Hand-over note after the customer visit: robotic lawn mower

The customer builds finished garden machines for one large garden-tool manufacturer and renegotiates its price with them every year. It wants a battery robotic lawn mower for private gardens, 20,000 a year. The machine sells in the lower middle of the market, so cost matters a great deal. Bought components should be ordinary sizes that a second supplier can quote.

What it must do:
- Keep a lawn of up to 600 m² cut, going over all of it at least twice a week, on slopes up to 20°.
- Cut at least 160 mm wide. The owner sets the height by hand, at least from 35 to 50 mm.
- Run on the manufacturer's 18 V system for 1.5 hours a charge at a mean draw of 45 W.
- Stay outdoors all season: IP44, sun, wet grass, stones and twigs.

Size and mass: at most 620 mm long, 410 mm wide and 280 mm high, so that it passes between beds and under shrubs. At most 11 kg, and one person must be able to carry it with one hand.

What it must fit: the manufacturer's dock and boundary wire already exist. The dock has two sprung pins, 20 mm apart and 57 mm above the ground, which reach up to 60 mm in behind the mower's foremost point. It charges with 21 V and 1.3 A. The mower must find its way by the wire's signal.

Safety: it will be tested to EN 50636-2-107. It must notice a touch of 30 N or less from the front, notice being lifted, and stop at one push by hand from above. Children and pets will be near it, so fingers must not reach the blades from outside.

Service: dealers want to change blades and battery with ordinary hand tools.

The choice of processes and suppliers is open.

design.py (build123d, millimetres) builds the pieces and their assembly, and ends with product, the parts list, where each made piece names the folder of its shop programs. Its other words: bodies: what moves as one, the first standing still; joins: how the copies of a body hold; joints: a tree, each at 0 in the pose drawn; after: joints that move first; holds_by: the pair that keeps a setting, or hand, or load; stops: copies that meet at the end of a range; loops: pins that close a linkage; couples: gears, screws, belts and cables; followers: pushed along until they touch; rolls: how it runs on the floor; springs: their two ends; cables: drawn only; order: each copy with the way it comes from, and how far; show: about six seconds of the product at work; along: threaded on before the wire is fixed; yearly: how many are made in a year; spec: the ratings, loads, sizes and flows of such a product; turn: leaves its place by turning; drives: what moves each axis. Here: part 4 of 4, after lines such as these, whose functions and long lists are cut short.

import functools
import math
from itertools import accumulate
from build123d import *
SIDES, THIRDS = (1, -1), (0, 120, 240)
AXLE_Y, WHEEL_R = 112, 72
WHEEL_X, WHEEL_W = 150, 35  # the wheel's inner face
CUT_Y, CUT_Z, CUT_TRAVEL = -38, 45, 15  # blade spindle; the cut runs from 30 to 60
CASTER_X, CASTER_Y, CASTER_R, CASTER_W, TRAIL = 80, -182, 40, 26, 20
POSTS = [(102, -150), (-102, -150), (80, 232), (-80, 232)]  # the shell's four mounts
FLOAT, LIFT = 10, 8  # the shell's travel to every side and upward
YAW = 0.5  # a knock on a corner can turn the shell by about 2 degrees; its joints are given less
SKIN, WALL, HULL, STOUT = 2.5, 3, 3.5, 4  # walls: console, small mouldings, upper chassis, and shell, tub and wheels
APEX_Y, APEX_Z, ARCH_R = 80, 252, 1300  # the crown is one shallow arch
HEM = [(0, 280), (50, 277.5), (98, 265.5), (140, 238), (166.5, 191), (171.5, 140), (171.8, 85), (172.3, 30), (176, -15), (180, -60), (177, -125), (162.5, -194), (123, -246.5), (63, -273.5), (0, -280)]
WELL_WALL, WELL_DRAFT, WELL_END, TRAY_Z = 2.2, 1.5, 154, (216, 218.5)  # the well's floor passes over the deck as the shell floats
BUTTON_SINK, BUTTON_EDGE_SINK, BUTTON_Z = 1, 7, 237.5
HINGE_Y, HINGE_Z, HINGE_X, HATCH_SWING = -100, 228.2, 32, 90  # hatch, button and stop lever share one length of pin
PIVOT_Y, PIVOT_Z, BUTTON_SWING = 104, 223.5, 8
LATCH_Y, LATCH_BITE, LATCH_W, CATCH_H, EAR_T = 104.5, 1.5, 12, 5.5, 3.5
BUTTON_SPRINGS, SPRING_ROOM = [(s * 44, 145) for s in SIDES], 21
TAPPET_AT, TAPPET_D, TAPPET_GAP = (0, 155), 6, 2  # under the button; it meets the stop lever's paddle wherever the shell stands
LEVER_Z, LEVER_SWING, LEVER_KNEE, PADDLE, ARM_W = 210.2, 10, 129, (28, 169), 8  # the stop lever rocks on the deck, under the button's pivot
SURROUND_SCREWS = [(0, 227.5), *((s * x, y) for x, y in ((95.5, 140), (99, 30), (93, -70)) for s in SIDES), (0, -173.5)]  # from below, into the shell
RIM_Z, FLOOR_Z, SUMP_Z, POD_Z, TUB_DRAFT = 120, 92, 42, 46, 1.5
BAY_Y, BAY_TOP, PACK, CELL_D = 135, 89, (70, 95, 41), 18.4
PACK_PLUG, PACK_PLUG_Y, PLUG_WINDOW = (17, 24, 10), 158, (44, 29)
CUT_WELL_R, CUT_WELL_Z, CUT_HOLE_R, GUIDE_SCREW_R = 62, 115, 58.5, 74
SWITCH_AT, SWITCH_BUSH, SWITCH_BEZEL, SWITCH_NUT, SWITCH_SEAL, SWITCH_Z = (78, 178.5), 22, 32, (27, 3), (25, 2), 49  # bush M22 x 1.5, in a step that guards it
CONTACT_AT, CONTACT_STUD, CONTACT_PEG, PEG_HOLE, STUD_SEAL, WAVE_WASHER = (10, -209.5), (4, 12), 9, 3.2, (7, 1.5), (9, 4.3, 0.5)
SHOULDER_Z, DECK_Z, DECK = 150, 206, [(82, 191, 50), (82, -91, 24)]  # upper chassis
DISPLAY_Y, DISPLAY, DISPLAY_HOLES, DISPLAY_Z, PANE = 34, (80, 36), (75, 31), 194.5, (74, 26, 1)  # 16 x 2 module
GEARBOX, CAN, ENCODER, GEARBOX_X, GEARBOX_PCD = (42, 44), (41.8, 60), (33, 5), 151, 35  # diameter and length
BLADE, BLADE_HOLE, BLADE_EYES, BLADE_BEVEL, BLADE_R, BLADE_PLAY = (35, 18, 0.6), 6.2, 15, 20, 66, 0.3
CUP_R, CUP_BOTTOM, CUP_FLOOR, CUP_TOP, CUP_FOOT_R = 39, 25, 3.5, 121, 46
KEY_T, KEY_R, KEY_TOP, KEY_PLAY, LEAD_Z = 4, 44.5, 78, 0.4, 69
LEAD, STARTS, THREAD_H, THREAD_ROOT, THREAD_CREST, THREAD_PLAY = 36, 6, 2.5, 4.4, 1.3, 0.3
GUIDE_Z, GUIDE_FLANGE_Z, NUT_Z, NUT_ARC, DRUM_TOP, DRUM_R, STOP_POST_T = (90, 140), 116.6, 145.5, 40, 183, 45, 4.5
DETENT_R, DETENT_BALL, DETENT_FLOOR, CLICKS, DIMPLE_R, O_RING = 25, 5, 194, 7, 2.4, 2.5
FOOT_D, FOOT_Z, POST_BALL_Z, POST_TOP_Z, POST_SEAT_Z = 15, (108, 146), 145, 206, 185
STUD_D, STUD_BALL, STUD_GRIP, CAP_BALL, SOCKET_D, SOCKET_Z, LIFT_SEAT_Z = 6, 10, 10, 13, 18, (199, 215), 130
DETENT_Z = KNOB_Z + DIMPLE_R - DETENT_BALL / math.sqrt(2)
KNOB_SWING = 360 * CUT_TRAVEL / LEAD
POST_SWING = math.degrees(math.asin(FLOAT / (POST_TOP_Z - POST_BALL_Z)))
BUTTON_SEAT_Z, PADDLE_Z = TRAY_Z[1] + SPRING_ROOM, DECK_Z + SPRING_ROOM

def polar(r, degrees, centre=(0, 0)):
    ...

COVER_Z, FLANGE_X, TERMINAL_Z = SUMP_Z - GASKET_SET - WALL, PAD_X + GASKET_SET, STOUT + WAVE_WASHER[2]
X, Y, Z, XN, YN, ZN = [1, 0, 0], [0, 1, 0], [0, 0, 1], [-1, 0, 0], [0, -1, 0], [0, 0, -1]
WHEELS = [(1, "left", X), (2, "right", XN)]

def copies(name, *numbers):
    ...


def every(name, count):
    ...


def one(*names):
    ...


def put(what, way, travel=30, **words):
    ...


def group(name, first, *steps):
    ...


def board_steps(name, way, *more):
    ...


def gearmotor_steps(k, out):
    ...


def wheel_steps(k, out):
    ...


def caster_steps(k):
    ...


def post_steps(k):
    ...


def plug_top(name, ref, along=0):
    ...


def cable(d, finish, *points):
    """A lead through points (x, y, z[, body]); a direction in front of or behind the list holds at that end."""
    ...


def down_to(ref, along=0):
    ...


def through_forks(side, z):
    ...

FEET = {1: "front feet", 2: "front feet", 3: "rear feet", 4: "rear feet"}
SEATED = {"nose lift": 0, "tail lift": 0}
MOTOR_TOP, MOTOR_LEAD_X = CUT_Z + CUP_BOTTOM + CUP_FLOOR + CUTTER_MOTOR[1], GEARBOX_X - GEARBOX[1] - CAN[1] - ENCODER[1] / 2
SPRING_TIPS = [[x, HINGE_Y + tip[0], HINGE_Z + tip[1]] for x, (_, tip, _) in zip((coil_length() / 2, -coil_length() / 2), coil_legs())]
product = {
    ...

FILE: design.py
    "joints": [
        *[{"name": f"{side} wheel", "type": "hinge", "on": "chassis", "moves": f"{side} wheel", "at": [out[0] * GEARBOX_X, AXLE_Y, WHEEL_R], "axis": X} for _, side, out in WHEELS],
        *[{"name": f"{side} swivel", "type": "hinge", "on": "chassis", "moves": f"{side} caster", "at": [out[0] * CASTER_X, CASTER_Y, RIM_Z], "axis": Z} for _, side, out in WHEELS],
        *[{"name": f"{side} caster wheel", "type": "hinge", "on": f"{side} caster", "moves": f"{side} caster wheel", "at": [out[0] * CASTER_X, CASTER_Y + TRAIL, CASTER_R], "axis": X} for _, side, out in WHEELS],
        {"name": "knob", "type": "hinge", "on": "chassis", "moves": "knob", "at": [0, CUT_Y, DECK_Z], "axis": Z, "range": [-KNOB_SWING, KNOB_SWING], "holds_by": one("Detent ball", "Height knob")},
        {"name": "detent", "type": "slide", "on": "chassis", "moves": "detent", "at": [0, CUT_Y + DETENT_R, DETENT_Z], "axis": Z, "range": [-1.7, 0]},
        {"name": "cutting height", "type": "slide", "on": "chassis", "moves": "cup", "at": [0, CUT_Y, GUIDE_FLANGE_Z], "axis": Z, "range": [-CUT_TRAVEL, CUT_TRAVEL]},
        {"name": "blade disc", "type": "hinge", "on": "cup", "moves": "disc", "at": [0, CUT_Y, CUT_Z + CUP_BOTTOM], "axis": Z},
        *[{"name": f"blade {k}", "type": "hinge", "on": "disc", "moves": f"blade {k}", "at": [*polar(BLADE_R, a, (0, CUT_Y)), CUT_Z], "axis": Z} for k, a in enumerate(THIRDS, 1)],
        *[{"name": name, "type": "slide", "on": "chassis", "moves": FEET[k], "at": [*POSTS[k - 1], LIFT_SEAT_Z], "axis": Z, "range": [0, LIFT], "after": {other: 0}}
          for name, other, k in (("nose lift", "tail lift", 1), ("tail lift", "nose lift", 3))],
        {"name": "bump", "type": "ball", "on": FEET[1], "moves": "post 1", "at": [*POSTS[0], POST_BALL_Z], "axis": Z, "range": {"tilt": [-POST_SWING, POST_SWING], "lean": [-POST_SWING, POST_SWING], "turn": [-YAW, YAW]}, "after": SEATED},
        *[{"name": f"post {k}", "type": "ball", "on": FEET[k], "moves": f"post {k}", "at": [*POSTS[k - 1], POST_BALL_Z], "axis": Z} for k in (2, 3, 4)],
        {"name": "shell seat", "type": "ball", "on": "post 1", "moves": "shell", "at": [*POSTS[0], POST_TOP_Z], "axis": Z, "range": {"turn": [-YAW, YAW]}, "after": SEATED},
        {"name": "stop button", "type": "hinge", "on": "shell", "moves": "button", "at": [0, PIVOT_Y, PIVOT_Z], "axis": XN, "range": [0, BUTTON_SWING]},
        {"name": "stop lever", "type": "hinge", "on": "chassis", "moves": "lever", "at": [0, PIVOT_Y, LEVER_Z], "axis": XN, "range": [0, LEVER_SWING]},
        {"name": "hatch", "type": "hinge", "on": "shell", "moves": "hatch", "at": [0, HINGE_Y, HINGE_Z], "axis": X, "range": [0, HATCH_SWING], "after": {"stop button": BUTTON_SWING}, "holds_by": one("Stop button", "Hatch")},
        {"name": "main switch", "type": "hinge", "on": "chassis", "moves": "rocker", "at": [*SWITCH_AT, SWITCH_Z], "axis": X, "range": [-20, 0], "holds_by": one("Main switch", "Switch rocker")},
    ],
    "stops": [
        *[{"joint": "knob", "at": s * KNOB_SWING, "between": one("Height drum", "Cup guide")} for s in SIDES],
        *[{"joint": name, "at": at, "between": [copy, "Lower chassis-1"]} for name, at, copy in (("nose lift", 0, "Post foot-1"), ("nose lift", LIFT, "Post washer-1"), ("tail lift", 0, "Post foot-3"), ("tail lift", LIFT, "Carrying handle-1"))],
        *[{"joint": "stop button", "at": at, "between": one("Stop button", "Console surround")} for at in (0, BUTTON_SWING)],
        *[{"joint": "stop lever", "at": at, "between": one("Stop lever", "Upper chassis")} for at in (0, LEVER_SWING)],
        {"joint": "hatch", "at": HATCH_SWING, "between": one("Hatch", "Console surround")},
    ],
    "loops": [{"type": "ball", "between": ["shell", f"post {k}"], "at": [*POSTS[k - 1], POST_TOP_Z], "axis": Z} for k in (2, 3, 4)],
    "couples": [{"follows": "cutting height", "drive": "knob", "ratio": -LEAD / 360, "starts": STARTS, "between": one("Motor cup", "Height drum")}],
    "followers": [{"joint": "detent", "between": one("Detent ball", "Height knob"), "toward": 1}, {"joint": "stop lever", "between": one("Stop lever", "Stop button"), "toward": -1}],
    "springs": [
        *[{"copy": f"Post spring-{k}", "from": [FEET[k], [*at, FOOT_Z[1] + WALL]], "to": [f"post {k}", [*at, POST_SEAT_Z]]} for k, at in enumerate(POSTS, 1)],
        *[{"copy": f"Lift spring-{k}", "from": [FEET[k], [*at, FOOT_Z[0]]], "to": ["chassis", [*at, LIFT_SEAT_Z]]} for k, at in enumerate(POSTS, 1)],
        *[{"copy": f"Button spring-{k}", "from": ["shell", [*at, TRAY_Z[1]]], "to": ["button", [*at, BUTTON_SEAT_Z]]} for k, at in enumerate(BUTTON_SPRINGS, 1)],
        {"copy": "Button spring-3", "from": ["chassis", [*TAPPET_AT, DECK_Z]], "to": ["lever", [*TAPPET_AT, PADDLE_Z]]},
        {"copy": "Detent spring-1", "from": ["chassis", [0, CUT_Y + DETENT_R, DETENT_FLOOR]], "to": ["detent", [0, CUT_Y + DETENT_R, DETENT_Z - DETENT_BALL / 2]]},
        {"copy": "Hatch spring-1", "from": ["shell", SPRING_TIPS[0]], "to": ["hatch", SPRING_TIPS[1]]},
        {"copy": "Bellows-1", "from": ["cup", [0, CUT_Y, CUT_Z + CUP_BOTTOM]], "to": ["chassis", [0, CUT_Y, CUT_WELL_Z]]},
    ],
    "rolls": {"along": YN, "wheels": [["left wheel", "Tyre-1"], ["right wheel", "Tyre-2"], ["left caster wheel", "Caster tread-1"], ["right caster wheel", "Caster tread-2"]]},
    "drives": [
        *[{"joint": f"{side} wheel", "by": [f"Wheel gearbox-{k}", f"Wheel shaft-{k}"], "rated": 4.5, "peak": 5.2, "speed": 360} for k, side, _ in WHEELS],
        {"joint": "blade disc", "by": one("Blade motor", "Blade motor shaft"), "rated": 0.17, "peak": 0.26, "speed": 2800 * 6},
    ],
    # Rails. PACK: 18 V (15 to 21) 5 Ah from the battery, 9 A with all drives at rated torque and 11.5 A at their limits, through a 12 A fuse,
    #   the 16 A main switch and two pins a pole in J1 and J2.
    #   DRIVE: PACK through a P-FET, 9 A. A latch holds it on; either stop switch or the hatch's clears the latch, and only the processor sets it again.
    #   5 V, 2 A: step-down from PACK or from the dock, so that a flat pack is charged; the processor lets it go when the pack is low. 3.3 V, 0.8 A: from 5 V.
    #   CHARGE: 21 V 1.3 A from the dock, through a diode and a P-FET. The clock lives on 4 uA from ahead of the main switch.
    # Main board: J1 battery and thermistor; J2 main switch; J3, J4 wheel motors (a bridge each, limited to 3 A) and their encoders;
    #   J5 blade motor phases (three half bridges, limited to 5.5 A); J6 its Hall sensors and thermistor; J7 sensor board (wire coils, bump and lift of the nose);
    #   J8 charging strips; J9 keypad board (keys, two stop switches, hatch switch), whose J2 feeds the display; J11 tail board (bump and lift of the tail).
    # There are no friction brakes. While DRIVE is off, gates force all three bridges to short their windings, and 470 ohms from PACK keep the wheels' bridges awake.
    # Without any power, the brake relay's two resting contacts short the wheel motors. Its coil, on 5 V, opens them only while DRIVE is on, and the bridges start after that.
    "cables": [
        cable(5, "red", XN, (-PACK_PLUG[0] / 2, PACK_PLUG_Y, BAY_TOP + 7), (-30, PACK_PLUG_Y, 99), (-54, 164, 98), (-72, 172, 80), (-97, 178, 88), (-94, 178, 120), (-58, 170, 147), (-28, 178, 156), *down_to("J1")),  # its loop lets the pack be drawn out and unplugged
        *[cable(2.4, "red", Z, (SWITCH_AT[0], SWITCH_AT[1] + 3.5 * s, SWITCH_Z + 22), (SWITCH_AT[0] - 6, SWITCH_AT[1] + 3.5 * s, 120), (50, 174 + 2 * s, 146), (24 + 2 * s, 180 + 2 * s, 148), *down_to("J2", -4 * s)) for s in SIDES],
        *[cable(4, "black", Z, (s * MOTOR_LEAD_X, AXLE_Y, WHEEL_R + ENCODER[0] / 2 + 3), (s * 62, AXLE_Y - 4, 105), (s * 86, 97, 104), (s * 104, 103, 117), (s * 94, 114, 132), (s * 68, 115, 143), *down_to(ref))
          for s, ref in ((-1, "J3"), (1, "J4"))],  # their loops let a gearmotor be drawn out and unplugged
        *[cable(d, "black", Z, (18, CUT_Y + y, MOTOR_TOP - 3, "cup"), (26, CUT_Y + y, MOTOR_TOP + 9, "cup"), (33, CUT_Y + y, CUT_Z + LEAD_Z + 5, "cup"), (CUP_R + 6, CUT_Y + y, CUT_Z + LEAD_Z + 3, "cup"),
                (CUP_R + 18, CUT_Y + y, 136), (72, CUT_Y + 22 + y, 150 + y), (52, 26 + y, 156 + y), (end, 50, 150 + y), *down_to(ref)) for d, y, end, ref in ((4, -2.5, 22, "J5"), (3, 2.5, -2, "J6"))],
        cable(4, "grey", ZN, plug_top("Sensor board", "J1"), (-4, -172, 110), (-24, -140, 107), (-70, -112, 104), *through_forks(-1, 6), (-88, 56, 110), (-76, 70, 138), (-62, 72, 143), *down_to("J7")),
        *[cable(2.2, "red" if s > 0 else "black", Z, (s * CONTACT_AT[0], CONTACT_AT[1] + 7.5, POD_Z + TERMINAL_Z + 11), (s * 7, -202, 92), (8 + 2 * s, -186, 108 + s), (26, -140, 108 + 1.5 * s), (70, -112, 104 + 1.5 * s),
                *through_forks(1, 7 + 1.5 * s), (88, 54, 110 + 1.5 * s), (76, 66 + 2 * s, 142), (62, 68 + 2 * s, 149), *down_to("J8", 2 * s)) for s in SIDES],
        cable(4.5, "grey", ZN, plug_top("Keypad board", "J1"), (-26, 104, 167), (4, 84, 166), (40, 96, 166), (44, 130, 166), (16, 152, 166), (-24, 158, 162), (-46, 162, 146), *down_to("J9")),  # its loop lets the lid be laid aside
        cable(4, "grey", ZN, plug_top("Tail board", "J1"), (88, 150, 108), (100, 138, 116), (90, 132, 134), (66, 142, 152), (46, 156, 176), (14, 160, 182), (8, 138, 180), (36, 122, 180), (58, 126, 160), *down_to("J11")),  # with a loop as well
        cable(3, "grey", ZN, plug_top("Keypad board", "J2"), (-27, 59, 172), (-35, 48, 172), (-29, DISPLAY_Y + 7.8, DISPLAY_Z - 10.7), Z),
    ],
    "order": [
        {"put": one("Lower chassis")},
        put("Bellows-1", Z, 60),
        group("cutter", "Motor cup-1", put("Motor O-ring-1", Z, 120), put(one("Blade motor", "Blade motor shaft"), Z, 120), put(every("Blade motor screw, thread lock", 4), ZN), put("Cup guide-1", Z, 90), put("Height drum-1", Z, 30, lead=LEAD, at=[0, CUT_Y, NUT_Z])),
        put("@cutter", Z, 100), put(every("Guide screw", 4), Z),
        *[step for k, _, out in WHEELS for step in gearmotor_steps(k, out)],
        *[group(f"contact {k}", f"Charging strip-{k}", put(f"Contact stud-{k}", ZN)) for k in (1, 2)],
        put(every("Stud O-ring", 2), ZN), put("@contact 1", ZN, 40), put("@contact 2", ZN, 40), put(every("Wave washer", 2), Z, 80), put(every("Ring terminal", 2), Z, 80), put(every("Contact nut", 2), Z, 80),
        put("Switch O-ring-1", ZN), put(one("Main switch", "Switch rocker"), ZN), put("Switch nut-1", Z, 90),
        *board_steps("Main board", Z, "Brake relay-1"), put("@main board", Z), put(every("Main board screw", 6), Z),
        *board_steps("Sensor board", ZN), put("@sensor board", Z), put(every("Sensor board screw", 4), Z),
        *board_steps("Keypad board", ZN), *board_steps("Tail board", ZN),
        group("lever", "Stop lever-1", put(every("Stop magnet", 2), ZN)),

        group("lid", "Upper chassis-1", put(one("Display window", "Vent patch"), Z), put("Button spring-3", Z), put("@lever", Z), put("Lever pin-1", X, 80), put(copies("Pin clip", 5, 6), Z),
              put("Drum head-1", ZN, 120), put(one("Knob O-ring", "Detent spring"), Z), put("Detent ball-1", Z), put("Height knob-1", Z), put("Knob screw-1", Z),
              put("@tail board", ZN, 40), put(every("Tail board screw", 3), ZN, 40),
              put("Keymat-1", ZN, 100), put("@keypad board", ZN, 100), put(every("Keypad screw", 8), ZN, 100), put(one("Display board", "Display glass"), ZN, 100), put(every("Display screw", 4), ZN, 100)),
        put("Rim seal-1", Z, 80), put("@lid", Z, 80), put(every("Rim screw", 14), Z),
        put(one("Battery cells", "Battery frame"), ZN, 60), group("battery cover", "Battery cover-1", put(every("Battery pad", 2) + one("Battery gasket"), Z)), put("@battery cover", ZN), put(every("Cover screw", 6), ZN),
        *[step for k, _, out in WHEELS for step in wheel_steps(k, out)],
        put("Blade hub-1", ZN), put(one("Hub screw, thread lock"), ZN), put("Set screw, thread lock-1", X), group("shield", "Blade shield-1", put(every("Guard insert", 4), Z)), put("@shield", ZN, 40), put(every("Shield screw", 3), ZN),
        group("disc", "Blade disc-1", put(every("Blade insert", 3), Z), put(every("Blade", 3), ZN), put(every("Blade screw, thread lock", 3), ZN)), put("@disc", ZN), put(every("Disc screw, thread lock", 3), ZN),
        put("Blade guard-1", ZN), put(every("Guard screw, thread lock", 4), ZN),
        *[step for k in (1, 2, 3, 4) for step in post_steps(k)], put(every("Post washer", 2) + one("Carrying handle"), ZN), put(every("Post screw", 4), ZN, 50),
        *caster_steps(1), *caster_steps(2), put(every("Bump buffer", 2), Z),
        group("hinge", "Hinge bracket-1", put(every("Bracket nut", 2), Z), put("Hatch spring-1", Z)),
        group("hatch", "Hatch-1", put("Hatch magnet-1", ZN), put("@hinge", ZN), put("Hatch pin-1", X, 110), put(copies("Pin clip", 1, 2), ZN)),
        group("console", "Console surround-1", put(every("Button spring", 2), Z), put("Stop button-1", Z, 40), put("Button pin-1", X, 120), put(copies("Pin clip", 3, 4), Z),
              {"put": ["@hatch"], "turn": {"at": [0, LATCH_Y, BUTTON_Z], "axis": XN, "angle": 1.5}, "path": [[0, -3, 0], [0, 0, 50]]}, put(every("Bracket screw", 2), ZN)),  # its catch goes under the hook, then its bracket down on the pegs
        group("shell", "Shell-1", put(every("Post socket", 4) + every("Shell magnet", 2), ZN, 200), put("@console", ZN, 220), put(every("Surround screw", len(SURROUND_SCREWS)), ZN, 200)), put("@shell", Z, 230),
    ],
    "show": [
        {"move": {"stop button": BUTTON_SWING}, "seconds": 0.3},
        {"move": {"hatch": 80}, "seconds": 0.7},
        {"move": {"knob": 100, "stop button": 0}, "seconds": 0.8},
        {"move": {"stop button": BUTTON_SWING}, "seconds": 0.1},
        {"move": {"hatch": 0}, "seconds": 0.6},
        {"move": {"stop button": 0, "blade disc": -360}, "seconds": 0.3},
        {"move": {"roll": 450, "blade disc": -2880}, "seconds": 1.8, "steady": True},
        {"move": {**SEATED, "bump.lean": 0.9 * POST_SWING, "bump.tilt": 0, "bump.turn": 0, "shell seat.turn": 0, "blade disc": -3240}, "seconds": 0.3},
        {"move": {**SEATED, "bump.tilt": 0, "bump.lean": 0, "bump.turn": 0, "shell seat.turn": 0, "blade disc": -3600}, "seconds": 0.3},
        {"move": {"roll": 250, "left swivel": 180, "right swivel": -180, "blade disc": -5040}, "seconds": 1.1},
    ],
    "spec": {"grams": 10000, "size": [2 * (WHEEL_X + WHEEL_W), 2 * HEM[0][1], APEX_Z], "volts": 18, "watts": 45, "run_hours": 1.5, "ip": 44},
}
